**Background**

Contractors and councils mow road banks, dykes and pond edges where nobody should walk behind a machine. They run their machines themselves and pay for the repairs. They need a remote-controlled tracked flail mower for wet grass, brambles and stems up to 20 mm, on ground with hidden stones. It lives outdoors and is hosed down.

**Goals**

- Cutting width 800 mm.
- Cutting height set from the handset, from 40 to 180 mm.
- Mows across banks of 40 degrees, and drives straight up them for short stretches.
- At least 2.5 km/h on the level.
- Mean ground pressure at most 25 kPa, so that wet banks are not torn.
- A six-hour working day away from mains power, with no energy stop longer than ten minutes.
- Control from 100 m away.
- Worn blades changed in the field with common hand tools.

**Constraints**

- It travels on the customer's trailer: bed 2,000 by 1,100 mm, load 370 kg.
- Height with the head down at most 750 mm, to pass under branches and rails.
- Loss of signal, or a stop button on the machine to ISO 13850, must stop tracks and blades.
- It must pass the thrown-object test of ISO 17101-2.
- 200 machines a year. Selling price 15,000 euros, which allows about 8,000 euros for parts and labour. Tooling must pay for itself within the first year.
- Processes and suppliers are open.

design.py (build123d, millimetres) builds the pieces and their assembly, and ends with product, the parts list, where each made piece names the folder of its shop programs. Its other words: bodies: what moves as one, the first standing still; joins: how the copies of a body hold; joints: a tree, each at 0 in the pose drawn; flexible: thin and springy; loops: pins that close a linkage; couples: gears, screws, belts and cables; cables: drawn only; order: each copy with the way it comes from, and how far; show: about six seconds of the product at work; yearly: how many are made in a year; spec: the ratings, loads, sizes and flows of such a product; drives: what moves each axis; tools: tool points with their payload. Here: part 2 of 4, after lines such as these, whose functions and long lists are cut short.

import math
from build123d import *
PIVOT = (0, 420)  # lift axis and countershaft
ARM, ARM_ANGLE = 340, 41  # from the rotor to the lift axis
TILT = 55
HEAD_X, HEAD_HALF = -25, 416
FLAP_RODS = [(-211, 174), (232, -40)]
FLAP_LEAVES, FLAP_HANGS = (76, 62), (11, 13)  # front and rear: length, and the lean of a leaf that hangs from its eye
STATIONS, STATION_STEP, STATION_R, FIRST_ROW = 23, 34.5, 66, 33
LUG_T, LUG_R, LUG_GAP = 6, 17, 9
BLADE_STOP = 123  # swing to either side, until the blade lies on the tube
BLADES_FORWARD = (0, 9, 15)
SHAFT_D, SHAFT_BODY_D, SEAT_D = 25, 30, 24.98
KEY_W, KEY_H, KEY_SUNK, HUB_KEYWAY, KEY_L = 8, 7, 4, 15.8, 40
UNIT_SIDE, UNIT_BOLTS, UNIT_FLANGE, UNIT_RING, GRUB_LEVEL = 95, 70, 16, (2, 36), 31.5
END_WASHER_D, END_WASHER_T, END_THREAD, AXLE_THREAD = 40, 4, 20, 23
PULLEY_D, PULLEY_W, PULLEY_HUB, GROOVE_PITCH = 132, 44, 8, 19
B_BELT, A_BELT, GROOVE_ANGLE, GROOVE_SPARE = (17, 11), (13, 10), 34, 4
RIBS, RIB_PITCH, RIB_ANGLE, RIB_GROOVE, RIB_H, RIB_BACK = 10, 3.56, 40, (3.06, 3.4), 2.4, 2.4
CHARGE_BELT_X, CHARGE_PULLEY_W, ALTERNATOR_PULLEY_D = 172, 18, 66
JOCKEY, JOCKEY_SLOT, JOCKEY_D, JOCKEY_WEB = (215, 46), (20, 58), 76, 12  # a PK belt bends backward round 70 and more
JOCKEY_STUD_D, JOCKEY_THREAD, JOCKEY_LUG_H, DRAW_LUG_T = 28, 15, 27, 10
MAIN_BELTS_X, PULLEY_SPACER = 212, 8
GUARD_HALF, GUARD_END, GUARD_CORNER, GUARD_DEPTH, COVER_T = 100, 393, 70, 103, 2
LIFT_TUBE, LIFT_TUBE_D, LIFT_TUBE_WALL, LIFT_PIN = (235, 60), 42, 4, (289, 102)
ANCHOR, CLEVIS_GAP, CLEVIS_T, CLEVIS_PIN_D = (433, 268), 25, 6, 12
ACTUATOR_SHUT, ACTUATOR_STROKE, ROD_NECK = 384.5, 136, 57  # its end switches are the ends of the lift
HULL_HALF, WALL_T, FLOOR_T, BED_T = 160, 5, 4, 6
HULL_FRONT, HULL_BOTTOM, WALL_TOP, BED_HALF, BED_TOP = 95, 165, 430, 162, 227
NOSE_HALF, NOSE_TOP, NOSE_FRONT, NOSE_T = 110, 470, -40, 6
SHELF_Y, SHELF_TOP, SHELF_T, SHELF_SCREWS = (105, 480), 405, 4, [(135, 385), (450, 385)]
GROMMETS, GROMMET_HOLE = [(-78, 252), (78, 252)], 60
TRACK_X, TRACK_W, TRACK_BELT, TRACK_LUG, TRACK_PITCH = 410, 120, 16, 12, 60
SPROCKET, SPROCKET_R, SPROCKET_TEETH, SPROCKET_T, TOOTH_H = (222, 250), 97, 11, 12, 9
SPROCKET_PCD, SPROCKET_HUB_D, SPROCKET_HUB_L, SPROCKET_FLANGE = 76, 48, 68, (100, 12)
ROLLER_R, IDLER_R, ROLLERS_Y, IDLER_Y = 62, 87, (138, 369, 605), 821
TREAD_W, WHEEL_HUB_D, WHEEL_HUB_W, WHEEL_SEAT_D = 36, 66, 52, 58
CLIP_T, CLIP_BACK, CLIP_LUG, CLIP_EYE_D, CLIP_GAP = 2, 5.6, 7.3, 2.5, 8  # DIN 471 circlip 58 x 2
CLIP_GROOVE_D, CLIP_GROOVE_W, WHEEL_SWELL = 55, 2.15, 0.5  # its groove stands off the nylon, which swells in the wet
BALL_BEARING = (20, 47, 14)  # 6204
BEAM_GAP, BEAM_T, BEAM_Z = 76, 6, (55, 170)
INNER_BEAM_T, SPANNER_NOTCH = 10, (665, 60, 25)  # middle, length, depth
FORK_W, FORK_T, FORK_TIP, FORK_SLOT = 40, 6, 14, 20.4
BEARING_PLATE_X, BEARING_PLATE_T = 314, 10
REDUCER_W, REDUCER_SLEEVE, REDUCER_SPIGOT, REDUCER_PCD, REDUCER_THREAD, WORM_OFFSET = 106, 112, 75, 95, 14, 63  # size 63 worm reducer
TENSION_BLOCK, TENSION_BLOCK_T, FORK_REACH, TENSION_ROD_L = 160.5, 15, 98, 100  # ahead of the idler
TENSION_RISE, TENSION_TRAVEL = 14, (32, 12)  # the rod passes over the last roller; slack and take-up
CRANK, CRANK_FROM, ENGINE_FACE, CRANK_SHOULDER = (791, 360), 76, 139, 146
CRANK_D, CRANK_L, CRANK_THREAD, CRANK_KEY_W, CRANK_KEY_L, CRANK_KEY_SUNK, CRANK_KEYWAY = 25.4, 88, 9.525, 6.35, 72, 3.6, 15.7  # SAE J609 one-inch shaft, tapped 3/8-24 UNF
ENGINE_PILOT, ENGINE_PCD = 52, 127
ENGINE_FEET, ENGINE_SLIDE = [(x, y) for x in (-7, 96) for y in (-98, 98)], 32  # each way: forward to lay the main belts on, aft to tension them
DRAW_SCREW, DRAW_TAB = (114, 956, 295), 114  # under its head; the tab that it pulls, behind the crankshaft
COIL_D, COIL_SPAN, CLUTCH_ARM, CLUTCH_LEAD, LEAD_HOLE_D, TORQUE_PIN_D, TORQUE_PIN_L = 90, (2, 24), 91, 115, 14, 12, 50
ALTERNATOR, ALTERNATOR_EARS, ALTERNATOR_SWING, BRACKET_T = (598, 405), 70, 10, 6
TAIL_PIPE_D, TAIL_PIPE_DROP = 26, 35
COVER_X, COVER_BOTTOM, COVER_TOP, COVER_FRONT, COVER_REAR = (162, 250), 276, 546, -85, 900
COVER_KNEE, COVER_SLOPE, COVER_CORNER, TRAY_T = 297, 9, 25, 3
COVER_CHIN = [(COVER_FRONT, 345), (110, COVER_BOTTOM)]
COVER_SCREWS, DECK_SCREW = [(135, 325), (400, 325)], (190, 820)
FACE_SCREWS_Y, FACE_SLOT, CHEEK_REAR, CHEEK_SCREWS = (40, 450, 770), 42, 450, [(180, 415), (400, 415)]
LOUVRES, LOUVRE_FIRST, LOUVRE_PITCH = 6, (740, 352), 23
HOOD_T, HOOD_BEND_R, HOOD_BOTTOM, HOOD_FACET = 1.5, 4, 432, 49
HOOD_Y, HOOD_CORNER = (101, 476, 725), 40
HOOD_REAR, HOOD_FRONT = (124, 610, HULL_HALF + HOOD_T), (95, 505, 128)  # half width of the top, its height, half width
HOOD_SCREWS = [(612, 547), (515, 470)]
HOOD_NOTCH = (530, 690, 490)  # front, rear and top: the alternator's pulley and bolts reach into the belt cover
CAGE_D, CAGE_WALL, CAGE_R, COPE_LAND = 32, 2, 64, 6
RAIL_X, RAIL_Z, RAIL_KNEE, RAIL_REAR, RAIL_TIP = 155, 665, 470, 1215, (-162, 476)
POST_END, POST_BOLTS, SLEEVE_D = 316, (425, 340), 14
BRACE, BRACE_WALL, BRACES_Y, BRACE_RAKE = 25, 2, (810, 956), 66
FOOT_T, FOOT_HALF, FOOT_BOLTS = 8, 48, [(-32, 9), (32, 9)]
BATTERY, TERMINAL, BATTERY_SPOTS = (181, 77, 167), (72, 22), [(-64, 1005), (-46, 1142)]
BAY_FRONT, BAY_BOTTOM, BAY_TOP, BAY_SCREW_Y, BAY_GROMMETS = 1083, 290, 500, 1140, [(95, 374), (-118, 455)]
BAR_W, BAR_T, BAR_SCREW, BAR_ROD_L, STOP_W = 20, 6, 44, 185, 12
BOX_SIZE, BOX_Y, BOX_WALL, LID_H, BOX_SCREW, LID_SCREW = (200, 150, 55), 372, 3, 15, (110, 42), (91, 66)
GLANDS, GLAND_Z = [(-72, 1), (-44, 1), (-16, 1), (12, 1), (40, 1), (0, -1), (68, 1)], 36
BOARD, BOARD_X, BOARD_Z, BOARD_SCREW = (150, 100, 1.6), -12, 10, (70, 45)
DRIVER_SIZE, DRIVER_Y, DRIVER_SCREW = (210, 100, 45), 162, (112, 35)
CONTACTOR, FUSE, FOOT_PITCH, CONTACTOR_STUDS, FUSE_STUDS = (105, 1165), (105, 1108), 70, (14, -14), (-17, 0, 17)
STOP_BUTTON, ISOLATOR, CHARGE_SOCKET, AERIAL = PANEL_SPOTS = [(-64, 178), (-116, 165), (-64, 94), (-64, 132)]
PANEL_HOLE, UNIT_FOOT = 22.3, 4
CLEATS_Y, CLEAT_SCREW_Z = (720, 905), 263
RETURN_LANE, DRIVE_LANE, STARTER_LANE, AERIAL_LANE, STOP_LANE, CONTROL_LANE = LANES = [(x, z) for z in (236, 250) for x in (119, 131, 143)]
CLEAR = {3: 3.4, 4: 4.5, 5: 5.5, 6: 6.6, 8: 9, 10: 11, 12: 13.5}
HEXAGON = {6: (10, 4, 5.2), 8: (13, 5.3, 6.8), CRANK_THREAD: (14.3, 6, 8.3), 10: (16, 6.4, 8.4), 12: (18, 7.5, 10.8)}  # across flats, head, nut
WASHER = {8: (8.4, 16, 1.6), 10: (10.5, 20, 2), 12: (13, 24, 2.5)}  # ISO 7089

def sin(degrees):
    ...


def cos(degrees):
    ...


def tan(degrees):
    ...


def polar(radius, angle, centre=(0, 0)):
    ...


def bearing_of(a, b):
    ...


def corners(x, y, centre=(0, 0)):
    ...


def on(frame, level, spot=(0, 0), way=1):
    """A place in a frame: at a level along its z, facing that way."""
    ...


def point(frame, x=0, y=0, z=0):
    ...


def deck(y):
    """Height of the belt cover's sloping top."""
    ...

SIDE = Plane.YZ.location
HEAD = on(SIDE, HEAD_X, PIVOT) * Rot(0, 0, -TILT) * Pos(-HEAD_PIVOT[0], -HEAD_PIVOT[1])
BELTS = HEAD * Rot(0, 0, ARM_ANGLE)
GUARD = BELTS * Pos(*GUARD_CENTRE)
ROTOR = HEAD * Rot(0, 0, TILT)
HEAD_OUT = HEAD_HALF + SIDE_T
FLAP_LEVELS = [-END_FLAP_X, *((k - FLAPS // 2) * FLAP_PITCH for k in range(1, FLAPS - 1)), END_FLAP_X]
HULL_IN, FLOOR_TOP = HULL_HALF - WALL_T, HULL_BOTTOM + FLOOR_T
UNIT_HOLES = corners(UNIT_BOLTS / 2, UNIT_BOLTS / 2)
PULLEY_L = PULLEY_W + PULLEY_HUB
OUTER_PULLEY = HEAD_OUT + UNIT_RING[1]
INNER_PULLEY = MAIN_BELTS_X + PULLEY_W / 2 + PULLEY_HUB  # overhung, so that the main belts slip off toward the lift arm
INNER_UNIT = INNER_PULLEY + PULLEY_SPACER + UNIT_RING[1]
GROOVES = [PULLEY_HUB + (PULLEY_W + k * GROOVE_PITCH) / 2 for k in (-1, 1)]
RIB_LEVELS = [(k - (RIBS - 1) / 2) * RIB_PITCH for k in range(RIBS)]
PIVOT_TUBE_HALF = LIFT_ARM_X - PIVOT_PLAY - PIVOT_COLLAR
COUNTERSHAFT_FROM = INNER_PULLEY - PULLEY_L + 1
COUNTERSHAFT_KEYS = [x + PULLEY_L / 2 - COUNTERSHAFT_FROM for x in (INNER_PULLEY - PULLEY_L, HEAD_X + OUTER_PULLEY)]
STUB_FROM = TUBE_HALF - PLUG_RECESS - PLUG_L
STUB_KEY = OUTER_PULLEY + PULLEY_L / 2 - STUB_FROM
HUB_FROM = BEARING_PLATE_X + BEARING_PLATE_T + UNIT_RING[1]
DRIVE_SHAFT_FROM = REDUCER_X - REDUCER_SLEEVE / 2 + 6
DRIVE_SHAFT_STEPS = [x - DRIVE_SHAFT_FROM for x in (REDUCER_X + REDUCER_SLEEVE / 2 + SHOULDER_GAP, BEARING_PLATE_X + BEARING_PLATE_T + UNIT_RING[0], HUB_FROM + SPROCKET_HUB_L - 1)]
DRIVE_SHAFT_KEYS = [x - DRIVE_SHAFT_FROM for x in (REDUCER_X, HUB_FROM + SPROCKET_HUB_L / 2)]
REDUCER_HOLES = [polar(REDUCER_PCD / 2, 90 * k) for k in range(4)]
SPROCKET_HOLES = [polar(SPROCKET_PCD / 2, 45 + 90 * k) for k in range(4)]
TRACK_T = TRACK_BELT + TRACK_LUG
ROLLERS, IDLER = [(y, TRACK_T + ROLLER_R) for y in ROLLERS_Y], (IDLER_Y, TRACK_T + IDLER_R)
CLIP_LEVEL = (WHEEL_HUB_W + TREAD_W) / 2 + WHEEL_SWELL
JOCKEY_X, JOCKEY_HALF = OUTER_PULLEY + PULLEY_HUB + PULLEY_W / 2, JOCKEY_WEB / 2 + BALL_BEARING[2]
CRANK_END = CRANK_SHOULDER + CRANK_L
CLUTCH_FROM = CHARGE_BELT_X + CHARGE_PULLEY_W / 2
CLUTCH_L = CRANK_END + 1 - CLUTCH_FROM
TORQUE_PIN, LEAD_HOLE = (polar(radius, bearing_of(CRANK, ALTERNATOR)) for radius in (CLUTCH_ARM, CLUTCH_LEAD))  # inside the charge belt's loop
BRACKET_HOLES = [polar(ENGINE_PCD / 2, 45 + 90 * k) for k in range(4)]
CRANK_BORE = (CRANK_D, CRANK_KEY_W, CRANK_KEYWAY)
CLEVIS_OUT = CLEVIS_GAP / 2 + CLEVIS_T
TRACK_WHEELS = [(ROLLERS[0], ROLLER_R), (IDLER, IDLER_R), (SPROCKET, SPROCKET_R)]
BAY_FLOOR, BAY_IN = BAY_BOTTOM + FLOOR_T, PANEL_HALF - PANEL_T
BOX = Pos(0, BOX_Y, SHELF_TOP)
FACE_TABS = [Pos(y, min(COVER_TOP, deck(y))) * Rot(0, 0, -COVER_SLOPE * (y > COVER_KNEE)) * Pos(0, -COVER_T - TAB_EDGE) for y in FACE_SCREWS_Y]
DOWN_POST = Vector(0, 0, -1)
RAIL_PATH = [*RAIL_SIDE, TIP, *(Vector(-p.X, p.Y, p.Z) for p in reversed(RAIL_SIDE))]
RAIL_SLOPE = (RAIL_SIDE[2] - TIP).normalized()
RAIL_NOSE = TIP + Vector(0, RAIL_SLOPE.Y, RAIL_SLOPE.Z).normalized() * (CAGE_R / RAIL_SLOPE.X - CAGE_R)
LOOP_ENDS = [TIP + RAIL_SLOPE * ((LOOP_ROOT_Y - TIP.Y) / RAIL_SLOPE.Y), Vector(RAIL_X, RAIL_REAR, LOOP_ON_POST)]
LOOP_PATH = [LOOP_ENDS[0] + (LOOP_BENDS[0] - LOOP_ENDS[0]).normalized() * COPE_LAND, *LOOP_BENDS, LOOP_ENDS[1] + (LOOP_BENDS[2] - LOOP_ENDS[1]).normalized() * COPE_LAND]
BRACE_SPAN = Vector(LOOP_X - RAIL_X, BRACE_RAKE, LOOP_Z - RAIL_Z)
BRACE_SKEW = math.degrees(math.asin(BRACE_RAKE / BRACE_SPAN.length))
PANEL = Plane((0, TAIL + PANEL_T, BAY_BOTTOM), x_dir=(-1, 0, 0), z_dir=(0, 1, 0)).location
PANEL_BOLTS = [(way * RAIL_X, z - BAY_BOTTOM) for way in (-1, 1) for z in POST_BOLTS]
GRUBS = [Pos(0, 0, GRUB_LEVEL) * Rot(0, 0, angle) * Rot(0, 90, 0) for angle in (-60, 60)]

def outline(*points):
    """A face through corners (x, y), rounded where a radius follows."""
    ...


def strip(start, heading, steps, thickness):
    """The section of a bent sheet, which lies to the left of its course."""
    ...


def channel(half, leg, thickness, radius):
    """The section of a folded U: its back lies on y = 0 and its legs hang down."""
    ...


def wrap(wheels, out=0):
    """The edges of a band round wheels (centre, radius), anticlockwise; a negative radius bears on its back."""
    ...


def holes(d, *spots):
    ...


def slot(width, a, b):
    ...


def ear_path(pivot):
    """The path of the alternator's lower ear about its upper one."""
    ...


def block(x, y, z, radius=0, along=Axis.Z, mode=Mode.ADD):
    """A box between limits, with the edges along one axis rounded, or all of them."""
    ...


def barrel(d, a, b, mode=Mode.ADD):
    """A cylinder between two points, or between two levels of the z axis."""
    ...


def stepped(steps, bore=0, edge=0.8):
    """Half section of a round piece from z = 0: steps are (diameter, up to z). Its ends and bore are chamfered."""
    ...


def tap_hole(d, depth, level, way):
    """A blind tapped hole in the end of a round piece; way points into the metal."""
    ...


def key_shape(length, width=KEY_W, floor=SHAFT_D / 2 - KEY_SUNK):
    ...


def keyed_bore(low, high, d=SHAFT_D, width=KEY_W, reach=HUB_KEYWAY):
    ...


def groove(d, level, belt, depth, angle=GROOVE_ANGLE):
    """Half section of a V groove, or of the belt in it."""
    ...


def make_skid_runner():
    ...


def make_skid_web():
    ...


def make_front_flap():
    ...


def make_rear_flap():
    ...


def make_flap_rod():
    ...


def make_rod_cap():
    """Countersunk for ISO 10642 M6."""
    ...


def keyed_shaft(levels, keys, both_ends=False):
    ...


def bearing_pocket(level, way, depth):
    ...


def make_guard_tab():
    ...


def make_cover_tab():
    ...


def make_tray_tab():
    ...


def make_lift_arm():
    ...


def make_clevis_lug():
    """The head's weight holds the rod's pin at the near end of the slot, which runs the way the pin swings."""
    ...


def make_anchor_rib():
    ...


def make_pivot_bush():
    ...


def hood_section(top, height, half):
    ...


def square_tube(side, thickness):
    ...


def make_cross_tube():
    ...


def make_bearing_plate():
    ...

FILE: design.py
def make_alternator_bracket():
    """Drawn from the crankshaft. It slides with the engine, shuts the wall's window from inside and takes the draw screw."""
    y, z = ALTERNATOR[0] - CRANK[0], ALTERNATOR[1] - CRANK[1]
    radius, front, bottom, tab_w = 8, y - 42, -80, 32
    root, level = DRAW_TAB - radius, DRAW_SCREW[0] - ENGINE_FACE
    with BuildPart() as bracket:
        with BuildSketch():
            add(outline((front, -42, 10), (front, 132, 15), (-166, 132, 20), (-91, 90, 40), (92, 90, 20), (92, bottom + tab_w, 6), (root, bottom + tab_w), (root, bottom), (-91, bottom, 40), (-151, -42, 40)))
            holes(ENGINE_PILOT + 0.2, (0, 0))
            holes(CLEAR[8], *BRACKET_HOLES, (y, z + ALTERNATOR_EARS))
            holes(TORQUE_PIN_D + 0.2, TORQUE_PIN)
            holes(LEAD_HOLE_D, LEAD_HOLE)
            slot(28, (front, z), (y + 14, z))  # the alternator slides in with its pulley on
            SlotArc(ear_path((y, z + ALTERNATOR_EARS)), CLEAR[8], mode=Mode.SUBTRACT)  # it swings to tension the belt
        extrude(amount=BRACKET_T)
        extrude(Plane.XZ.offset(-bottom) * strip((root, 0), 0, [(-90, radius), 30], BRACKET_T), tab_w, dir=(0, 1, 0))
        barrel(CLEAR[8], *((DRAW_TAB + side, DRAW_SCREW[2] - CRANK[1], level) for side in (0, BRACKET_T)), Mode.SUBTRACT)
    return bracket.part


def make_belt_tray():  # closes the belt cover from below
    heading, bend = bearing_of(*COVER_CHIN), 2 * TRAY_T
    cut = bend * tan(-heading / 2)
    steps = [math.dist(*COVER_CHIN) - 6 - cut, (-heading, bend), COVER_REAR - 4 - COVER_CHIN[1][0] - cut]
    with BuildPart() as tray:
        extrude(strip(polar(6, heading, COVER_CHIN[0]), heading, steps, TRAY_T), COVER_X[1] - COVER_T - HULL_HALF)
    return tray.part


def make_battery_stop():
    with BuildPart() as stop:
        block((-STOP_W / 2, STOP_W / 2), (-30, 30), (0, BEAM_T), 3)
    return stop.part


def make_battery_bar():
    with BuildPart() as bar:
        with BuildSketch():
            RectangleRounded(BAR_W, 2 * BAR_SCREW + 18, 6)
            holes(CLEAR[6], (0, -BAR_SCREW), (0, BAR_SCREW))
        extrude(amount=BAR_T)
    return bar.part


def make_shelf():
    with BuildPart() as shelf:
        extrude(Plane.XZ.offset(-SHELF_Y[1]) * channel(HULL_IN, 32, SHELF_T, SHELF_T), SHELF_Y[1] - SHELF_Y[0])
        with BuildSketch():
            with Locations(*GROMMETS):
                Circle(GROMMET_HOLE / 2)
            with Locations(*corners(*BOX_SCREW, (0, BOX_Y)), *corners(*DRIVER_SCREW, (0, DRIVER_Y))):
                Circle(4 / 2)
        extrude(amount=-SHELF_T, mode=Mode.SUBTRACT)
        for y, z in SHELF_SCREWS:
            barrel(CLEAR[6], (-HULL_IN, y, z - SHELF_TOP), (HULL_IN, y, z - SHELF_TOP), Mode.SUBTRACT)
    return shelf.part


# Track units


def beam_side():
    low, high = BEAM_Z
    front, rear = ROLLERS_Y[0] - 42, IDLER_Y + 52
    with BuildSketch() as side:
        add(outline((front, low, 35), (IDLER_Y - 120, low, 200), (rear, low + 18, 45), (rear, high, 45), (front + 22, high, 35)))
        holes(CLEAR[12], *ROLLERS)
        slot(CLEAR[12], polar(TENSION_TRAVEL[0], 180 - TENSION_RISE, IDLER), polar(TENSION_TRAVEL[1], -TENSION_RISE, IDLER))
    return side.sketch


def make_track_beam():
    with BuildPart() as beam:
        extrude(beam_side(), BEAM_T / 2, both=True)
    return beam.part


def make_inner_beam():
    """It joins the track unit to the cross tubes; a spanner reaches the tension nuts through its notch."""
    middle, length, depth = SPANNER_NOTCH
    with BuildPart() as beam:
        with BuildSketch():
            add(beam_side())
            with Locations((middle, BEAM_Z[1])):
                RectangleRounded(length, 2 * depth, 12, mode=Mode.SUBTRACT)
        extrude(amount=INNER_BEAM_T / 2, both=True)
    return beam.part


def make_wheel_hub():  # steel holds the bearings; the nylon wheel sits on a knurled seat between shoulder and circlip
    with BuildPart() as hub:
        revolve(stepped([(WHEEL_HUB_D, (WHEEL_HUB_W - TREAD_W) / 2), (WHEEL_SEAT_D, CLIP_LEVEL), (CLIP_GROOVE_D, CLIP_LEVEL + CLIP_GROOVE_W), (WHEEL_SEAT_D, WHEEL_HUB_W)], 42), Axis.Z)
        bearing_pocket(0, 1, BALL_BEARING[2])
        bearing_pocket(WHEEL_HUB_W, -1, BALL_BEARING[2])
    return hub.part


def wheel(radius):
    with BuildPart() as body:
        revolve(stepped([(2 * radius, TREAD_W)], WHEEL_SEAT_D - 0.1, 2), Axis.Z)
    return body.part


def make_roller():
    return wheel(ROLLER_R)


def make_idler():
    return wheel(IDLER_R)


def make_axle():
    length, collar = BEAM_GAP - 1, WHEEL_HUB_W - 2 * BALL_BEARING[2]
    with BuildPart() as axle:
        revolve(stepped([(BALL_BEARING[0], (length - collar) / 2), (26, (length + collar) / 2), (BALL_BEARING[0], length)]), Axis.Z)
        tap_hole(12, AXLE_THREAD, 0, 1)
        tap_hole(12, AXLE_THREAD, length, -1)
    return axle.part


def spacer(length, d=28, shaft=BALL_BEARING[0]):
    with BuildPart() as ring:
        revolve(stepped([(d, length)], shaft + 0.2, 0.4), Axis.Z)
    return ring.part


def make_roller_spacer():
    return spacer((BEAM_GAP - WHEEL_HUB_W) / 2)


def make_idler_spacer():
    return spacer((BEAM_GAP - WHEEL_HUB_W) / 2 - FORK_T)


def fork_course():
    bend = 9 + FORK_T
    leg = FORK_REACH + FORK_TIP - bend
    return (-BEAM_GAP / 2, FORK_TIP), -90, [leg, (90, bend), BEAM_GAP - 2 * bend, (90, bend), leg]


def make_tension_fork():
    with BuildPart() as fork:
        extrude(Plane.ZX * strip(*fork_course(), FORK_T), FORK_W / 2, both=True)
        block((-BALL_BEARING[0] / 2, FORK_TIP), (-FORK_SLOT / 2, FORK_SLOT / 2), (-BEAM_GAP, BEAM_GAP), mode=Mode.SUBTRACT)
        barrel(12, (-FORK_REACH, 0, 0), (FORK_T - FORK_REACH, 0, 0), Mode.SUBTRACT)  # the rod is locked in it, and carries it
    return fork.part


def make_tension_block():
    with BuildPart() as lug:
        with BuildSketch():
            add(outline((-BEAM_GAP / 2, -42), (-22, -42, 5), (-22, -20, 5), (22, -20, 12), (22, 22, 12), (-20, 22, 12), (-BEAM_GAP / 2, -6)))
            holes(15, (0, 0))
        extrude(amount=TENSION_BLOCK_T / 2, both=True)
    return lug.part


def make_sprocket():
    tip = SPROCKET_R + TOOTH_H
    with BuildPart() as sprocket:
        with BuildSketch():
            Circle(SPROCKET_R)
            with PolarLocations(0, SPROCKET_TEETH):
                add(outline((SPROCKET_R - 4, -15), (tip, -8, 4), (tip, 8, 4), (SPROCKET_R - 4, 15)))
            holes(SPROCKET_HUB_D + 0.3, (0, 0))
            holes(CLEAR[10], *SPROCKET_HOLES)
            holes(30, *(polar(68, 90 * k) for k in range(4)))
        extrude(amount=SPROCKET_T / 2, both=True)
    return sprocket.part


def make_sprocket_hub():
    face = TRACK_X - SPROCKET_T / 2 - HUB_FROM
    with BuildPart() as hub:
        revolve(stepped([(SPROCKET_HUB_D, face - SPROCKET_FLANGE[1]), (SPROCKET_FLANGE[0], face), (SPROCKET_HUB_D, SPROCKET_HUB_L)], SHAFT_D), Axis.Z)
        keyed_bore(0, SPROCKET_HUB_L)
        for spot in SPROCKET_HOLES:
            barrel(10, (*spot, face - SPROCKET_FLANGE[1]), (*spot, face), Mode.SUBTRACT)
    return hub.part


def make_drive_shaft():
    return keyed_shaft(DRIVE_SHAFT_STEPS, DRIVE_SHAFT_KEYS)


# Belt cover and hood

COVER_TOP_EDGE = [(COVER_FRONT, 480), (-10, COVER_TOP), (COVER_KNEE, COVER_TOP), (COVER_REAR, deck(COVER_REAR))]


def cover_outline():
    return outline(COVER_CHIN[0], *((*p, COVER_CORNER) for p in COVER_TOP_EDGE), (COVER_REAR, COVER_BOTTOM), (*COVER_CHIN[1], 40))


def make_cover_face():
    with BuildPart() as face:
        with BuildSketch():
            add(cover_outline())
            slot(FACE_SLOT, PIVOT, (COVER_FRONT, PIVOT[1]))  # it slides aft off the countershaft, with the cage in place
            holes(CLEAR[8], *COVER_SCREWS)
            holes(CLEAR[6], *(frame.position for frame in FACE_TABS))
            with Locations(*((LOUVRE_FIRST[0] + k * LOUVRE_PITCH, LOUVRE_FIRST[1]) for k in range(LOUVRES))):
                SlotCenterToCenter(66, 9, 130, mode=Mode.SUBTRACT)
        extrude(amount=COVER_T)
    return face.part


def make_cover_rim():
    line = [(COVER_REAR, COVER_BOTTOM), *reversed(COVER_TOP_EDGE), COVER_CHIN[0]]
    headings = [bearing_of(a, b) % 360 for a, b in zip(line, line[1:])]
    turns = [0, *(b - a for a, b in zip(headings, headings[1:])), 0]
    steps = []
    for a, b, before, after in zip(line, line[1:], turns, turns[1:]):
        steps += [math.dist(a, b) - COVER_CORNER * (tan(before / 2) + tan(after / 2)), (after, COVER_CORNER)]
    screw = Vector(DECK_SCREW[1], deck(DECK_SCREW[1]), DECK_SCREW[0] - COVER_X[0])
    normal = Vector(sin(COVER_SLOPE), cos(COVER_SLOPE))
    with BuildPart() as rim:
        extrude(strip(line[0], 90, steps[:-1], COVER_T), COVER_X[1] - COVER_X[0] - COVER_T)
        barrel(CLEAR[8], screw - normal * 5, screw + normal * 5, Mode.SUBTRACT)
    return rim.part


def make_cover_cheek():
    lap = WALL_TOP - 30
    with BuildPart() as cheek:
        with BuildSketch():
            add(cover_outline())
            add(outline((COVER_FRONT, COVER_CHIN[0][1] + 5), (HULL_FRONT, COVER_BOTTOM + 10), (HULL_FRONT, lap, 5), (CHEEK_REAR, lap, 5), (CHEEK_REAR, 600), (COVER_FRONT, 600)), mode=Mode.INTERSECT)
            holes(CLEAR[5], *CHEEK_SCREWS)
        extrude(amount=COVER_T)
    return cheek.part


def make_cover_filler():  # shuts the slot in the face ahead of the countershaft
    with BuildPart() as filler:
        block((COVER_FRONT, PIVOT[0] - FACE_SLOT / 2), (0.5 - FACE_SLOT / 2, FACE_SLOT / 2 - 0.5), (0, COVER_T))
    return filler.part


def hood_sheet(near, far, y0, y1):
    """A sheet with four folds between two sections of the hood."""
    a, b = ([(x, y, z) for x, z in hood_section(*section)] for section, y in ((near, y0), (far, y1)))
    facets = [Face(Wire.make_polygon([a[k - 1], a[k], b[k], b[k - 1]])) for k in range(6)]
    body = Solid(Shell([*facets, Face(Wire.make_polygon(a)), Face(Wire.make_polygon(b))]))
    body = body.fillet(HOOD_BEND_R, [e for e in body.edges() if e.center().Z > HOOD_BOTTOM + 1 and y0 + 1 < e.center().Y < y1 - 1])
    return Solid.thicken(Shell([f for f in body.faces() if f.center().Z > HOOD_BOTTOM + 1 and y0 + 1 < f.center().Y < y1 - 1]), -HOOD_T)


def make_hood_front():
    with BuildPart() as hood:
        add(hood_sheet(HOOD_FRONT, HOOD_REAR, HOOD_Y[0], HOOD_Y[1] - 0.45))  # a V is left for the weld
    return hood.part


def make_hood_rear():
    with BuildPart() as hood:
        add(hood_sheet(HOOD_REAR, HOOD_REAR, *HOOD_Y[1:]))
        corner = outline((HOOD_Y[2] - HOOD_CORNER, HOOD_BOTTOM), (HOOD_Y[2], HOOD_BOTTOM), (HOOD_Y[2], HOOD_BOTTOM + HOOD_CORNER))
        extrude(Plane.YZ * corner, 2 * HULL_HALF, both=True, mode=Mode.SUBTRACT)  # clears the fan housing
        for spot in HOOD_SCREWS:
            barrel(CLEAR[8], (-2 * HULL_HALF, *spot), (2 * HULL_HALF, *spot), Mode.SUBTRACT)
        block((HULL_IN, 2 * HULL_HALF), HOOD_NOTCH[:2], (HULL_BOTTOM, HOOD_NOTCH[2]), 10, Axis.X, Mode.SUBTRACT)
    return hood.part


def make_hood_sill():  # sheds the rain over the wall where the hood tapers
    inner, outer = HOOD_FRONT[2] - 6, HULL_HALF - 0.5
    with BuildPart() as sill:
        extrude(outline((inner, HOOD_Y[0]), (outer, HOOD_Y[0]), (outer, HOOD_Y[1]), (HULL_IN - 3, HOOD_Y[1])), COVER_T / 2, both=True)
    return sill.part


# Cage


def bent_tube(points):
    with BuildLine() as line:
        FilletPolyline(*points, radius=CAGE_R)
    with BuildSketch(Plane(points[0], z_dir=points[1] - points[0])) as section:
        Circle(CAGE_D / 2)
        holes(CAGE_D - 2 * CAGE_WALL, (0, 0))
    return sweep(section.sketch, line.wire(), mode=Mode.PRIVATE)


def make_cage_rail():
    """Both rails are one tube, which turns round ahead of the hood"""
    with BuildPart() as rail:
        add(bent_tube(RAIL_PATH))
        for spot in PANEL_BOLTS:
            barrel(SLEEVE_D, point(PANEL, *spot, -1), point(PANEL, *spot, CAGE_D + 1), Mode.SUBTRACT)
    return rail.part


def make_post_sleeve():  # the bolt clamps through it, and doesn't crush the post
    return ring(CLEAR[8], SLEEVE_D, 0, CAGE_D)


def make_left_loop():
    with BuildPart() as loop:
        add(bent_tube(LOOP_PATH))
        for end, way in zip(LOOP_ENDS, (RAIL_SLOPE, DOWN_POST)):  # coped to the rail
            barrel(CAGE_D, end - way * CAGE_D, end + way * CAGE_D, Mode.SUBTRACT)
    return loop.part


def make_right_loop():
    with BuildPart() as loop:
        add(make_left_loop().mirror(Plane.YZ))
    return loop.part


def make_brace():
    half, way = BRACE_SPAN.length / 2, Vector(0, cos(BRACE_SKEW), sin(BRACE_SKEW))
    with BuildPart() as brace:
        extrude(square_tube(BRACE, BRACE_WALL), half - COPE_LAND, both=True)
        for end in (Vector(0, 0, -half), Vector(0, 0, half)):  # coped to rail and loop
            barrel(CAGE_D, end - way * CAGE_D, end + way * CAGE_D, Mode.SUBTRACT)
    return brace.part


def make_cage_foot():
    front, bend, top, back = -14, 10 + FOOT_T, RAIL_NOSE.Z - CAGE_D / 2 - NOSE_TOP, RAIL_NOSE.Y + FOOT_T
    with BuildPart() as foot:
        extrude(Plane.YZ * strip((front, 0), 0, [back - front - bend, (90, bend), top - bend], FOOT_T), FOOT_HALF, both=True)
        for way in (-1, 1):
            extrude(Plane.XZ.offset(-back) * outline((way * FOOT_HALF, 36), (way * FOOT_HALF, top), (way * 28, top)), FOOT_T, mode=Mode.SUBTRACT)
        for x, y in FOOT_BOLTS:
            barrel(CLEAR[10], (x, y, 0), (x, y, FOOT_T), Mode.SUBTRACT)
    return foot.part


def make_control_board():
    with BuildPart() as board:
        with BuildSketch():
            Rectangle(*BOARD[:2])
            holes(3.2, *corners(*BOARD_SCREW))
        extrude(amount=BOARD[2])
    return board.part


# Bought units, drawn by their outsides


def make_engine():
    """Crankcase, side cover, sloping cylinder, fan housing, recoil and starter; the crankshaft is the x axis."""
    foot = BED_TOP - CRANK[1]
    with BuildPart() as engine:
        block((-74, 108), (-115, 105), (-118, 110), 45, Axis.X)
        block((-69, 108), (-115, 115), (foot, -105), 10)
        barrel(146, (108, 0, 0), (ENGINE_FACE, 0, 0))
        barrel(ENGINE_PILOT, (ENGINE_FACE, 0, 0), (ENGINE_FACE + 5, 0, 0))
        with Locations(Pos(17, 0, 0) * Rot(25, 0, 0)):
            block((-55, 55), (80, 215), (-50, 50), 12, Axis.Y)
            for y in range(112, 205, 12):
                block((-70, 70), (y, y + 4), (-62, 62), 15, Axis.Y)
            block((-48, 48), (205, 248), (-45, 45), 14, None)
        revolve(Plane.XY * outline((-74, 0), (-74, 130), (-149, 130, 30), (-149, 90), (-182, 82, 14), (-182, 0)), Axis.X)
        with Locations(*(Rot(30 * k, 0, 0) for k in range(12))):
            block((-184, -176), (28, 66), (-4, 4), mode=Mode.SUBTRACT)  # cooling air
        barrel(64, (-76, -100, 98), (46, -100, 98))
        barrel(12, (46, -100, 98), (58, -100, 98))  # starter terminal
        block((30, 54), (-125, -115), (-60, -35))  # ignition and oil plug
        for x in (-70, 10):
            block((x, x + 20), (-15, 60), (100, 142))  # tank brackets
        barrel(35.2, (CRANK_FROM - 2, 0, 0), (CRANK_SHOULDER, 0, 0), Mode.SUBTRACT)
        for x, y in ENGINE_FEET:
            barrel(10, (x, y, foot), (x, y, foot + 22), Mode.SUBTRACT)
        for spot in BRACKET_HOLES:
            barrel(8, (ENGINE_FACE, *spot), (ENGINE_FACE - 18, *spot), Mode.SUBTRACT)
    return engine.part


def make_fuel_tank():
    top, cap = 270, (-45, 33)
    with BuildPart() as tank:
        block((-139, 44), (-29, 163), (142, top), 16)
        chamfer(tank.edges().group_by(Axis.Z)[-1], 22, 13)
        block((-142, 47), (-32, 166), (187, 190), 18)  # seam
        with BuildSketch(Plane.XY.offset(top)):  # a scoop drains the cap's seat forward
            add(outline((cap[0] - 62, -29), (cap[0] + 62, -29), (cap[0] + 44, cap[1] + 46, 30), (cap[0] - 44, cap[1] + 46, 30)))
        extrude(amount=-5, taper=35, mode=Mode.SUBTRACT)
        barrel(50, (*cap, top - 5), (*cap, top + 8))
        with BuildSketch(Plane.XY.offset(top + 6)):
            with Locations(cap):
                Circle(38)
                with PolarLocations(42, 10):
                    Circle(7, mode=Mode.SUBTRACT)
        extrude(amount=15)
        for x in (-91, -6):
            block((x - 15, x + 15), (117, 145), (top, top + 6), 6)  # vent and gauge
    return tank.part


def make_air_cleaner():
    with BuildPart() as cleaner:
        block((-128, 102), (167, 282), (241, 283), 15, None)
        block((-115, 47), (173, 275), (176, 248), 16)
        block((-83, -53), (168, 215), (70, 178), 8)  # carburettor
        for x in (-65, 21):
            barrel(14, (x, 232, 283), (x, 232, 288))
            barrel(36, (x, 232, 287), (x, 232, 296))
    return cleaner.part


def make_silencer():
    """Its tail pipe turns the gas out to the left and down, away from the bay and the controls."""
    with BuildPart() as silencer:
        extrude(Plane.YZ.offset(62) * outline((-28, 145, 12), (-28, 238, 20), (154, 238, 20), (232, 195, 16), (232, 145, 12)), 88)
        chamfer(silencer.faces().sort_by(Axis.X)[-1].edges(), 10)
        with BuildSketch(Plane.YZ.offset(146)):  # slots in the heat shield
            with Locations(*((y, 196) for y in range(24, 130, 21))):
                SlotCenterToCenter(36, 8, 65)
        extrude(amount=4, mode=Mode.SUBTRACT)
        for y in range(-1, 144, 18):
            block((100, 146), (y, y + 7), (232, 238), mode=Mode.SUBTRACT)
        for spot in ((-8, 196), (168, 200), (190, 168)):
            barrel(10, (150, *spot), (153, *spot))  # the shield's screws
        for d, *way in ((28, (128, 195, 150), (128, 195, 75), (87, 175, 75)), (TAIL_PIPE_D, (105, 225, 170), (105, 254, 170), (165, 254, 170), (165 + 25 * cos(TAIL_PIPE_DROP), 254, 170 - 25 * sin(TAIL_PIPE_DROP)))):
            with BuildLine() as pipe:
                FilletPolyline(*way, radius=20)
            with BuildSketch(Plane(way[0], z_dir=Vector(way[1]) - Vector(way[0]))):
                Circle(d / 2)
                holes(d - 3, (0, 0))
            sweep(path=pipe.wire())
        block((87, 95), (152, 198), (52, 98), 8, Axis.X)  # port flange
        block((77, 87), (100, 250), (0, 130), mode=Mode.SUBTRACT)
    return silencer.part


def crank_key_shape():
    return Pos(0, 0, CRANK_SHOULDER + CRANK_L / 2 - CRANK_FROM) * key_shape(CRANK_KEY_L, CRANK_KEY_W, CRANK_D / 2 - CRANK_KEY_SUNK)


def make_crankshaft():
    with BuildPart() as shaft:
        revolve(stepped([(35, CRANK_SHOULDER - CRANK_FROM), (CRANK_D - 0.02, CRANK_END - CRANK_FROM)]), Axis.Z)
        tap_hole(CRANK_THREAD, 25, CRANK_END - CRANK_FROM, -1)
        extrude(crank_key_shape(), CRANK_KEY_W, mode=Mode.SUBTRACT)
    return shaft.part


def make_crank_key():
    with BuildPart() as body:
        extrude(crank_key_shape(), CRANK_KEY_W)
    return body.part


def make_crank_bolt():
    with BuildPart() as bolt:
        barrel(END_WASHER_D, 0, END_WASHER_T)
        add(Pos(0, 0, END_WASHER_T) * hex_bolt(CRANK_THREAD, 25))
    return bolt.part


def make_clutch_field():
    """The coil nests in the pulley."""
    with BuildPart() as field:
        barrel(COIL_D, *COIL_SPAN)
        with BuildSketch(Plane.XY.offset(COIL_SPAN[0])):  # the torque arm lies loose on its pin, and ends in the coil's plug
            SlotCenterPoint((LEAD_HOLE[0] / 2, LEAD_HOLE[1] / 2), LEAD_HOLE, 28)
            slot(TORQUE_PIN_D + 0.4, *(polar(CLUTCH_ARM + play, bearing_of(CRANK, ALTERNATOR)) for play in (-3, 3)))
        extrude(amount=4)
        barrel(40.2, *COIL_SPAN, Mode.SUBTRACT)
    return field.part


def make_clutch_pulley():
    rim = MAIN_BELTS_X - PULLEY_W / 2 - CLUTCH_FROM
    with BuildPart() as pulley:
        revolve(stepped([(46, COIL_SPAN[0] - 0.1), (40, rim), (PULLEY_D, CLUTCH_L)], CRANK_D), Axis.Z)
        add(ring(40, COIL_D + 2, rim, COIL_SPAN[1] + 0.1), mode=Mode.SUBTRACT)
        for level in GROOVES:
            revolve(groove(PULLEY_D, INNER_PULLEY - level - CLUTCH_FROM, B_BELT, B_BELT[1] + GROOVE_SPARE), Axis.Z, mode=Mode.SUBTRACT)
        keyed_bore(0, CLUTCH_L, *CRANK_BORE)
    return pulley.part


def make_alternator():
    with BuildPart() as case:
        revolve(Plane.XZ * outline((0, 0), (55, 0, 14), (55, -115, 20), (0, -115)), Axis.Z)
        barrel(114, -75, -40)
        with BuildSketch():
            add(Face(Wire(wrap([((0, -ALTERNATOR_EARS), 14), ((0, 0), 45)]))))
            add(Face(Wire(wrap([((0, ALTERNATOR_EARS), 14), ((0, 0), 45)]))))
            holes(8, (0, -ALTERNATOR_EARS), (0, ALTERNATOR_EARS))
        extrude(amount=-16)
        barrel(12, (20, -20, -115), (20, -20, -127))  # output terminal
        barrel(17.1, -40, 0, Mode.SUBTRACT)
    return case.part


def make_alternator_pulley():
    level = CLUTCH_FROM - CHARGE_PULLEY_W - ENGINE_FACE
    with BuildPart() as pulley:
        barrel(17, -39.5, level)
        barrel(ALTERNATOR_PULLEY_D, level, level + CHARGE_PULLEY_W)
        revolve(groove(ALTERNATOR_PULLEY_D, level + CHARGE_PULLEY_W / 2, A_BELT, A_BELT[1] + GROOVE_SPARE), Axis.Z, mode=Mode.SUBTRACT)
        extrude(Plane.XY.offset(level + CHARGE_PULLEY_W) * hexagon(22), 9)
    return pulley.part


def belt(wheels, section):
    with BuildPart() as loop:
        for edge in wrap(wheels):
            sweep(Location(edge @ 0) * Rot(0, 0, bearing_of((0, 0), tuple(edge % 0)) - 90) * section, edge)
    return loop.part


def v_belt(wheels, section):
    return belt(wheels, groove(0, 0, section, section[1]))


def make_main_belt():
    return v_belt([(PIVOT, PULLEY_D / 2), (CRANK, PULLEY_D / 2)], B_BELT)


def make_rotor_belt():
    half, root = RIBS * RIB_PITCH / 2, RIB_GROOVE[0] / 2
    tip = root - RIB_H * tan(RIB_ANGLE / 2)
    ribs = [(r, level + z) for level in RIB_LEVELS for r, z in ((0, -root), (-RIB_H, -tip), (-RIB_H, tip), (0, root))]
    section = Plane.XZ * outline((RIB_BACK, -half), (0, -half), *ribs, (0, half), (RIB_BACK, half))
    return belt([((0, 0), PULLEY_D / 2), ((ARM, 0), PULLEY_D / 2), (JOCKEY, -JOCKEY_D / 2 - RIB_BACK)], section)


def make_charge_belt():
    return v_belt([(ALTERNATOR, ALTERNATOR_PULLEY_D / 2), (CRANK, PULLEY_D / 2)], A_BELT)


def make_gearmotor():
    """Worm housing round the output axis, with the motor and its brake behind."""
    half = REDUCER_W / 2
    with BuildPart() as unit:
        block((-72, 72), (-72, 102), (4 - half, half - 4), 18)
        barrel(112, -half, half)
        revolve(stepped([(REDUCER_SPIGOT, REDUCER_SLEEVE)]).moved(Pos(0, 0, -REDUCER_SLEEVE / 2)), Axis.Z)  # it centres the unit in the wall
        for way in (-1, 1):
            barrel(44.2, way * half, way * REDUCER_SLEEVE / 2, Mode.SUBTRACT)
        barrel(62, (70, WORM_OFFSET, 0), (88, WORM_OFFSET, 0))
        block((85, 107), (WORM_OFFSET - 50, WORM_OFFSET + 50), (-50, 50), 14, Axis.X)
        barrel(98, (107, WORM_OFFSET, 0), (255, WORM_OFFSET, 0))
        barrel(88, (255, WORM_OFFSET, 0), (300, WORM_OFFSET, 0))
        block((205, 245), (WORM_OFFSET + 40, WORM_OFFSET + 72), (-24, 24), 4, Axis.Y)  # phase and Hall plugs
        barrel(40.1, -half, half, Mode.SUBTRACT)
        for spot in REDUCER_HOLES:
            for way in (-1, 1):
                barrel(8, (*spot, way * half), (*spot, way * (half - REDUCER_THREAD)), Mode.SUBTRACT)
    return unit.part


def make_gearmotor_output():
    with BuildPart() as sleeve:
        barrel(40, -REDUCER_SLEEVE / 2, REDUCER_SLEEVE / 2)
        for way in (-1, 1):
            barrel(44, way * (REDUCER_W / 2 + 0.1), way * REDUCER_SLEEVE / 2)
        keyed_bore(-REDUCER_SLEEVE / 2, REDUCER_SLEEVE / 2)
    return sleeve.part


def actuator_eye(neck):
    half = CLEVIS_GAP / 2 - 0.5
    barrel(28, (-half, 0, 0), (half, 0, 0))
    block((-half, half), (-9, 9), sorted((0, neck)))
    barrel(CLEVIS_PIN_D + 0.1, (-half, 0, 0), (half, 0, 0), Mode.SUBTRACT)


def make_actuator():
    with BuildPart() as case:
        block((-36, 36), (-30, 86), (22, 66), 24)
        barrel(44, 66, ACTUATOR_SHUT - ROD_NECK - 3)
        barrel(60, (0, 55, 66), (0, 55, 190))
        barrel(30.1, 75, ACTUATOR_SHUT, Mode.SUBTRACT)
        actuator_eye(24)
    return case.part


def make_actuator_rod():
    with BuildPart() as rod:
        barrel(30, 75 - ACTUATOR_SHUT, -ROD_NECK)
        actuator_eye(-ROD_NECK - 2)
    return rod.part


def track_links():
    """A frame on the inner face at each half link: x along the track, y inward. One link lies on the sprocket's first tooth."""
    cord = wrap(TRACK_WHEELS, TRACK_BELT / 2)
    length = sum(edge.length for edge in cord)
    count, first = round(length / TRACK_PITCH), sum(edge.length for edge in cord[:3]) + cord[3].length / 2
    frames = []
    for half_link in range(2 * count):
        run = (first + half_link * length / count / 2) % length
        for edge in cord:
            if run <= edge.length:
                break
            run -= edge.length
        frames.append(Location(edge @ (run / edge.length)) * Rot(0, 0, bearing_of((0, 0), tuple(edge % (run / edge.length)))) * Pos(0, TRACK_BELT / 2))
    return frames

def make_track():
    edge, links = TRACK_W / 2, track_links()
    with BuildPart() as lug:
        for depth, draft in ((TRACK_BELT - 5, 0), (TRACK_T, 5)):
            with BuildSketch(Plane.XZ.offset(depth)):
                Polygon((draft - 18, 9 + draft), (12 - draft, 9 + draft), (12 - draft, 31), (19 - draft, 35), (19 - draft, edge - 1 - draft), (draft - 11, edge - 1 - draft), (draft - 11, 35), (draft - 18, 31), align=None)
        loft(ruled=True)
    with BuildPart() as horn:
        extrude(Plane.XY.offset(TREAD_W / 2 + 2) * outline((-14, -4), (14, -4), (6, 17), (-6, 17)), 10)
    with BuildPart() as track:
        with BuildSketch():
            add(Face(Wire(wrap(TRACK_WHEELS, TRACK_BELT))))
            add(Face(Wire(wrap(TRACK_WHEELS))), mode=Mode.SUBTRACT)
        extrude(amount=edge, both=True)
        add([link * Rot(0, 180 * (k % 2), 0) * lug.part for k, link in enumerate(links)] + [link * Rot(0, turn, 0) * horn.part for link in links[1::2] for turn in (0, 180)])
        pocket = Solid.make_box(34, TOOTH_H + 6, SPROCKET_T + 3, Plane((-17, -TOOTH_H - 1, -SPROCKET_T / 2 - 1.5)))  # between the steel links
        add([link * pocket for link in links[::2]], mode=Mode.SUBTRACT)
        split(bisect_by=Plane.XZ, keep=Keep.BOTTOM)  # the lugs lie flat on the ground
    return track.part


def make_flange_bearing():
    with BuildPart() as housing:
        with BuildSketch():
            RectangleRounded(UNIT_SIDE, UNIT_SIDE, 12)
            holes(11.5, *UNIT_HOLES)
        extrude(amount=UNIT_FLANGE)
        revolve(Plane.XZ * outline((0, UNIT_FLANGE), (36, UNIT_FLANGE), (33, 27, 4), (0, 27)), Axis.Z)
        barrel(34.2, 0, 27, Mode.SUBTRACT)
    return housing.part


def ring(bore, outside, low, high):
    with BuildPart() as body:
        barrel(outside, low, high)
        barrel(bore, low, high, Mode.SUBTRACT)
    return body.part


def make_bearing_insert():
    with BuildPart() as insert:
        add(ring(SHAFT_D, 34, *UNIT_RING))
        for frame in GRUBS:
            barrel(6, point(frame), point(frame, z=18), Mode.SUBTRACT)
    return insert.part


def make_battery():
    x, y, z = BATTERY[0] / 2, BATTERY[1] / 2, BATTERY[2]
    with BuildPart() as battery:
        block((-x, x), (-y, y), (0, z), 4, None)
        for way in (-1, 1):
            barrel(14, (way * TERMINAL[0], TERMINAL[1], z), (way * TERMINAL[0], TERMINAL[1], z + 14))
    return battery.part


def make_driver():
    x, y, z = DRIVER_SIZE[0] / 2, DRIVER_SIZE[1] / 2, DRIVER_SIZE[2]
    with BuildPart() as driver:
        with BuildSketch():
            RectangleRounded(2 * DRIVER_SCREW[0] + 14, 2 * y, 4)
            holes(CLEAR[4], *corners(*DRIVER_SCREW))
        extrude(amount=UNIT_FOOT)
        block((-x, x), (-y, y), (UNIT_FOOT, z))
        with GridLocations(12, 0, 17, 1):
            block((-3, 3), (-y, y - 22), (z - 10, z), mode=Mode.SUBTRACT)  # fins
    return driver.part


def box_shell(height, open_top):
    x, y = BOX_SIZE[0] / 2, BOX_SIZE[1] / 2
    room = (BOX_WALL, height) if open_top else (0, height - BOX_WALL)
    block((-x, x), (-y, y), (0, height), 8)
    block((BOX_WALL - x, x - BOX_WALL), (BOX_WALL - y, y - BOX_WALL), room, 5, mode=Mode.SUBTRACT)
    for spot in corners(*LID_SCREW):
        barrel(14, (*spot, 0), (*spot, height))


def make_control_box():
    y, z = BOX_SIZE[1] / 2, BOX_SIZE[2]
    with BuildPart() as box:
        with BuildSketch():  # the mounting flanges lie outside the sealed room
            RectangleRounded(2 * BOX_SCREW[0] + 16, 2 * BOX_SCREW[1] + 24, 6)
            holes(CLEAR[4], *corners(*BOX_SCREW))
        extrude(amount=UNIT_FOOT)
        box_shell(z, True)
        for spot in corners(*LID_SCREW):
            barrel(4, (*spot, z - 14), (*spot, z), Mode.SUBTRACT)
        for spot in corners(*BOARD_SCREW, (BOARD_X, 0)):
            barrel(7, (*spot, 0), (*spot, BOARD_Z))
            barrel(3, (*spot, BOX_WALL), (*spot, BOARD_Z), Mode.SUBTRACT)
        for x, way in GLANDS:
            barrel(16, (x, way * y, GLAND_Z), (x, way * (y - BOX_WALL), GLAND_Z), Mode.SUBTRACT)
    return box.part


def make_box_lid():
    with BuildPart() as lid:
        box_shell(LID_H, False)
        for spot in corners(*LID_SCREW):
            barrel(CLEAR[4], (*spot, 0), (*spot, LID_H), Mode.SUBTRACT)
    return lid.part


def make_gland():
    with BuildPart() as gland:
        barrel(16, -8, 0)
        extrude(hexagon(19), 3.5)
        revolve(Plane.XZ * outline((0, 3.5), (7.6, 3.5), (7.6, 5.5), (10.6, 5.5), (10.6, 19), (7.6, 25), (0, 25)), Axis.Z)
        barrel(8, -8, 25, Mode.SUBTRACT)
    return gland.part


def make_receiver():
    with BuildPart() as receiver:
        block((-13, 13), (-23, 23), (0, 15), 3)
    return receiver.part


def make_tilt_sensor():
    with BuildPart() as sensor:
        block((-10, 10), (-8, 8), (0, 6), 1)
    return sensor.part


def footed(depth, height, studs):
    """A switchgear body on a two-hole foot, with terminal studs on top."""
    with BuildPart() as body:
        with BuildSketch():
            RectangleRounded(FOOT_PITCH + 16, 24, 6)
            holes(CLEAR[4], (-FOOT_PITCH / 2, 0), (FOOT_PITCH / 2, 0))
        extrude(amount=UNIT_FOOT)
        block((-26, 26), (-depth / 2, depth / 2), (0, height), 8)
        for x in studs:
            barrel(12, (x, 0, height), (x, 0, height + 14))
    return body.part


def make_contactor():
    return footed(52, 65, CONTACTOR_STUDS)


def make_fuse_holder():
    return footed(34, 30, FUSE_STUDS)


def panel_unit(*head):
    """A 22 mm panel device, with its terminals at the end of the threaded barrel."""
    with BuildPart() as unit:
        revolve(Plane.XZ * outline((0, -36), (10.5, -36), (10.5, -16), (11, -16), (11, 0), (15, 0), *head), Axis.Z)
    return unit.part


def make_stop_button():
    return panel_unit((15, 10), (10, 10), (10, 17), (20, 17), (20, 27, 8), (0, 29))


def make_charge_socket():
    return panel_unit((15, 12, 3), (0, 12))


def make_aerial():
    return panel_unit((18, 0), (18, 14, 6), (0, 14))


def make_isolator():
    with BuildPart() as isolator:
        add(panel_unit((15, 8), (7, 8), (7, 14), (0, 14)))
        block((-22, 22), (-4, 4), (12, 30), 3, Axis.Y)
    return isolator.part


def open_grommet(hole, sheet):
    r = hole / 2
    with BuildPart() as grommet:
        revolve(Plane.XZ * outline((r - 3, 2), (r + 2, 2), (r + 2, 0), (r, 0), (r, -sheet), (r + 1, -sheet), (r - 1, -sheet - 3), (r - 3, -sheet - 3)), Axis.Z)
    return grommet.part


def make_grommet():
    return open_grommet(GROMMET_HOLE, SHELF_T)


def make_lead_grommet():
    return open_grommet(LEAD_HOLE_D, BRACKET_T)


def make_cleat():
    with BuildPart() as cleat:
        block((LANES[0][0] - 8, HULL_IN), (-8, 8), (BED_TOP, CLEAT_SCREW_Z + 7), 3, Axis.Y)
        for x, z in LANES:
            barrel(9.2, (x, -8, z), (x, 8, z), Mode.SUBTRACT)
        barrel(5, (HULL_IN, 0, CLEAT_SCREW_Z), (HULL_IN - 14, 0, CLEAT_SCREW_Z), Mode.SUBTRACT)
    return cleat.part


def make_tube_plug():
    grip = CAGE_D / 2 - CAGE_WALL + 0.4
    with BuildPart() as plug:
        revolve(Plane.XZ * outline((0, -4), (CAGE_D / 2, -4, 2), (CAGE_D / 2, 0), (grip, 0), (grip, 10), (grip - 1, 12), (10, 12), (10, 0), (0, 0)), Axis.Z)
    return plug.part


def make_grease_nipple():
    with BuildPart() as nipple:
        extrude(hexagon(7), 3)
        revolve(Plane.XZ * outline((0, -5.5), (3, -5.5), (3, 3), (2.3, 5.5), (3.25, 7.5), (1.5, 10), (0, 10)), Axis.Z)
    return nipple.part


# Standard parts


def hexagon(flats):
    return outline(*(polar(flats / 2 / cos(30), 60 * k) for k in range(6)))


def hex_bolt(d, length):
    with BuildPart() as bolt:
        extrude(hexagon(HEXAGON[d][0]), HEXAGON[d][1])
        barrel(d, -length, 0)
    return bolt.part


def nut(d, collar=0):
    flats, _, height = HEXAGON[d]
    with BuildPart() as body:
        extrude(hexagon(flats), height)
        barrel(flats - 1, 0, height + collar)
        barrel(d, 0, height + collar, Mode.SUBTRACT)
    return body.part


def washer(d):
    return ring(*WASHER[d][:2], 0, WASHER[d][2])


def threaded_rod(d, length):
    with BuildPart() as rod:
        barrel(d, -length, 0)
    return rod.part


def round_screw(d, length, head, height):
    """A button or pan head with its recess."""
    with BuildPart() as screw:
        revolve(Plane.XZ * outline((0, -length), (d / 2, -length), (d / 2, 0), (head / 2, 0), (head / 2, 0.3 * height), (0.4 * head, 0.7 * height), (0.22 * head, height), (0, height)), Axis.Z)
        extrude(Plane.XY.offset(0.4 * height) * hexagon(0.6 * d), height, mode=Mode.SUBTRACT)
    return screw.part


def button_screw(d, length):
    return round_screw(d, length, 1.75 * d, 0.55 * d)


def pan_screw(d, length):
    return round_screw(d, length, *{3: (5.6, 2.4), 4: (8, 3.1)}[d])


def countersunk_screw(d, length):
    with BuildPart() as screw:
        revolve(Plane.XZ * outline((0, -length), (d / 2, -length), (d / 2, -0.62 * d), (1.12 * d, 0), (0, 0)), Axis.Z)
        extrude(hexagon(4), -2.5, mode=Mode.SUBTRACT)
    return screw.part


def set_screw(d, length):
    with BuildPart() as screw:
        revolve(Plane.XZ * outline((0, -length), (0.4 * d, -length), (d / 2, 0.1 * d - length), (d / 2, 0), (0, 0)), Axis.Z)
        extrude(hexagon(d / 2), -2, mode=Mode.SUBTRACT)
    return screw.part


def key(length):
    with BuildPart() as body:
        extrude(key_shape(length), KEY_H)
    return body.part


def make_clevis_pin():
    grip = 2 * CLEVIS_OUT + 0.5
    with BuildPart() as pin:
        revolve(stepped([(CLEVIS_PIN_D, 4), (9, 5.15), (CLEVIS_PIN_D, grip + 5.15), (18, grip + 9)], edge=0.6).moved(Pos(0, 0, -grip - 5.15)), Axis.Z)
    return pin.part


def make_e_clip():
    with BuildPart() as clip:
        with BuildSketch():
            Circle(9.25)
            holes(9, (0, 0))
            add(outline((0, -3.8), (10, -3.8), (10, 3.8), (0, 3.8)), mode=Mode.SUBTRACT)
        extrude(amount=1.1)
    return clip.part


def make_wheel_clip():
    """A circlip as it sits in its groove: it tapers to half its width toward the two lugs."""
    r = CLIP_GROOVE_D / 2
    with BuildPart() as clip:
        with BuildSketch():
            Circle(r + CLIP_LUG)
            Rectangle(CLIP_GROOVE_D, CLIP_GAP + 2 * CLIP_LUG, align=(Align.MIN, Align.CENTER), mode=Mode.INTERSECT)
            with Locations((-CLIP_BACK / 4, 0)):
                Circle(r + 3 * CLIP_BACK / 4)
            holes(CLIP_GROOVE_D, (0, 0))
            holes(CLIP_EYE_D, *((r + CLIP_LUG / 2, way * (CLIP_GAP + CLIP_LUG) / 2) for way in (-1, 1)))
            slot(CLIP_GAP, (0, 0), (r + CLIP_LUG, 0))
        extrude(amount=CLIP_T)
    return clip.part


# Places

HANDS = (1, -1)  # left, right
STATION_ANGLES = [FIRST_ROW - 120 * k for k in range(STATIONS)]
STATION_FRAMES = [on(ROTOR, (k - STATIONS // 2) * STATION_STEP) * Rot(0, 0, angle) for k, angle in enumerate(STATION_ANGLES)]
SWINGS = [BLADE_STOP if k in BLADES_FORWARD else max(-BLADE_STOP, (90 - angle) % 360 - 180) for k, angle in enumerate(STATION_ANGLES)]
FLAILS = [frame * Pos(STATION_R, 0) * Rot(0, 0, swing) for frame, swing in zip(STATION_FRAMES, SWINGS)]
BOLT_WAYS = [1 if k > STATIONS // 2 else -1 for k in range(STATIONS)]  # heads face the nearer side plate
FLAIL_GRIP = LUG_GAP / 2 + LUG_T
FLAP_FRAMES = [on(HEAD, level, rod) * Rot(0, 0, TILT - way * hang) * Rot(0, 90 - 90 * way, 0) for rod, hang, way in zip(FLAP_RODS, FLAP_HANGS, HANDS) for level in FLAP_LEVELS]
COUNTER = on(BELTS, -HEAD_X, (ARM, 0))  # on the lift axis, at the machine's middle
TOOTH_PHASE = bearing_of(SPROCKET, tuple(track_links()[0].position))
DRIVES = [on(SIDE * Pos(*SPROCKET) * Rot(0, 0, TOOTH_PHASE), 0, way=hand) for hand in HANDS]
PLATE_UNITS = [on(HEAD, HEAD_OUT), on(HEAD, -HEAD_OUT, way=-1), on(COUNTER, HEAD_X + HEAD_OUT), on(COUNTER, INNER_UNIT, way=-1)]
TAPPED_UNITS = [on(SIDE, hand * (BEARING_PLATE_X + BEARING_PLATE_T), SPROCKET, hand) for hand in HANDS]
SET_SCREWS = [on(frame * grub, SEAT_D / 2 + 5) for frame in PLATE_UNITS + TAPPED_UNITS for grub in GRUBS]
ROLLER_FRAMES = [on(SIDE, hand * TRACK_X, spot, hand) for hand in HANDS for spot in ROLLERS]
IDLER_FRAMES = [on(SIDE, hand * TRACK_X, IDLER, hand) for hand in HANDS]
WHEEL_FRAMES = ROLLER_FRAMES + IDLER_FRAMES
UNDER_HEADS = [0] * len(ROLLER_FRAMES) + [WASHER[12][2]] * len(IDLER_FRAMES)  # the idlers' bolts stand in slots, on washers
TENSIONERS = [Plane((hand * TRACK_X, *IDLER), x_dir=(hand, 0, 0), z_dir=(0, *polar(1, 180 - TENSION_RISE))).location for hand in HANDS]
JOCKEY_FRAME = on(BELTS, JOCKEY_X, JOCKEY)
DRAW_SCREWS = [on(BELTS, HEAD_OUT + JOCKEY_LUG_H, (JOCKEY[0], -DRAW_LUG_T)) * Rot(90, 0, 0), Plane(DRAW_SCREW, x_dir=(0, 0, -1), z_dir=(0, 1, 0)).location]
JOCKEY_ENDS = [on(BELTS, HEAD_HALF, JOCKEY, -1), on(JOCKEY_FRAME, JOCKEY_HALF)]
BALL_BEARINGS = [on(frame, WHEEL_HUB_W / 2 * way, way=-way) for frame in WHEEL_FRAMES for way in HANDS] + [on(JOCKEY_FRAME, way * JOCKEY_WEB / 2, way=way) for way in (-1, 1)]
STUBS = [on(ROTOR, hand * STUB_FROM, way=hand) for hand in HANDS]
PULLEYS = [on(ROTOR, OUTER_PULLEY), on(COUNTER, HEAD_X + OUTER_PULLEY), on(COUNTER, INNER_PULLEY, way=-1)]
ENGINE, CRANK_FRAME, ALTERNATOR_FRAME = Pos(0, *CRANK), on(SIDE, 0, CRANK), on(SIDE, ENGINE_FACE, ALTERNATOR)
SHAFT_ENDS = [*(on(frame, PULLEY_L) for frame in PULLEYS[:2]), *(on(frame, HUB_FROM + SPROCKET_HUB_L) for frame in DRIVES), on(PULLEYS[2], PULLEY_L)]
ENGINE_FIXINGS = [on(ENGINE, BED_TOP - BED_T - CRANK[1], spot, -1) for spot in ENGINE_FEET]
ALTERNATOR_FIXINGS = [on(ALTERNATOR_FRAME, BRACKET_T, (0, way * ALTERNATOR_EARS)) for way in HANDS]
BATTERIES = [Pos(*spot, floor) * Rot(0, 0, turn) for spot, floor, turn in zip(BATTERY_SPOTS, (FLOOR_TOP, BAY_FLOOR), (0, 180))]
BAR_RODS = [frame * Pos(0, way * BAR_SCREW) for frame in BATTERIES for way in HANDS]
BATTERY_STOPS = [BATTERIES[k] * Pos(way * (BATTERY[0] + STOP_W + 1) / 2, 0) for k, way in ((0, 1), (1, 1), (1, -1))]
PIVOT_TUBE = on(SIDE, -PIVOT_TUBE_HALF, PIVOT) * Rot(0, 0, 180)
KEYS = [on(STUBS[0], STUB_KEY), *(on(COUNTER, COUNTERSHAFT_FROM + z) for z in COUNTERSHAFT_KEYS), *(on(frame, DRIVE_SHAFT_FROM + z) for frame in DRIVES for z in DRIVE_SHAFT_KEYS)]
CLEVISES = [on(SIDE, 0, ANCHOR), on(HEAD, -HEAD_X, LIFT_PIN)]
BRACES = [Plane(Vector(hand * RAIL_X, y, RAIL_Z) + span / 2, x_dir=Vector(0, 1, 0).cross(span), z_dir=span).location for hand in HANDS for span in [Vector(hand * BRACE_SPAN.X, BRACE_SPAN.Y, BRACE_SPAN.Z)] for y in BRACES_Y]
GLAND_FRAMES = [BOX * Pos(x, way * BOX_SIZE[1] / 2, GLAND_Z) * Rot(-90 * way, 0, 0) for x, way in GLANDS]
PANEL_UNITS = [PANEL * Pos(*spot) for spot in PANEL_SPOTS]
GROMMET_FRAMES = [*(Pos(*spot, SHELF_TOP) for spot in GROMMETS), *(Pos(x, BAY_FRONT + FLOOR_T, z) * Rot(-90, 0, 0) for x, z in BAY_GROMMETS)]


def tab_at(level, spot):
    return on(GUARD, level, spot) * Rot(0, 0, 0 if spot[1] > 0 else 180)


if __name__ == "__main__":
    beam, cross_tube, bearing_plate, rib, tension_block = make_track_beam(), make_cross_tube(), make_bearing_plate(), make_anchor_rib(), make_tension_block()
    tray_tab, guard_tab, cover_tab, battery_stop, pivot_bush, brace = make_tray_tab(), make_guard_tab(), make_cover_tab(), make_battery_stop(), make_pivot_bush(), make_brace()
    lift_arm, clevis_lug, web, runner, front_flap, rear_flap, flap_rod, rod_cap = make_lift_arm(), make_clevis_lug(), make_skid_web(), make_skid_runner(), make_front_flap(), make_rear_flap(), make_flap_rod(), make_rod_cap()
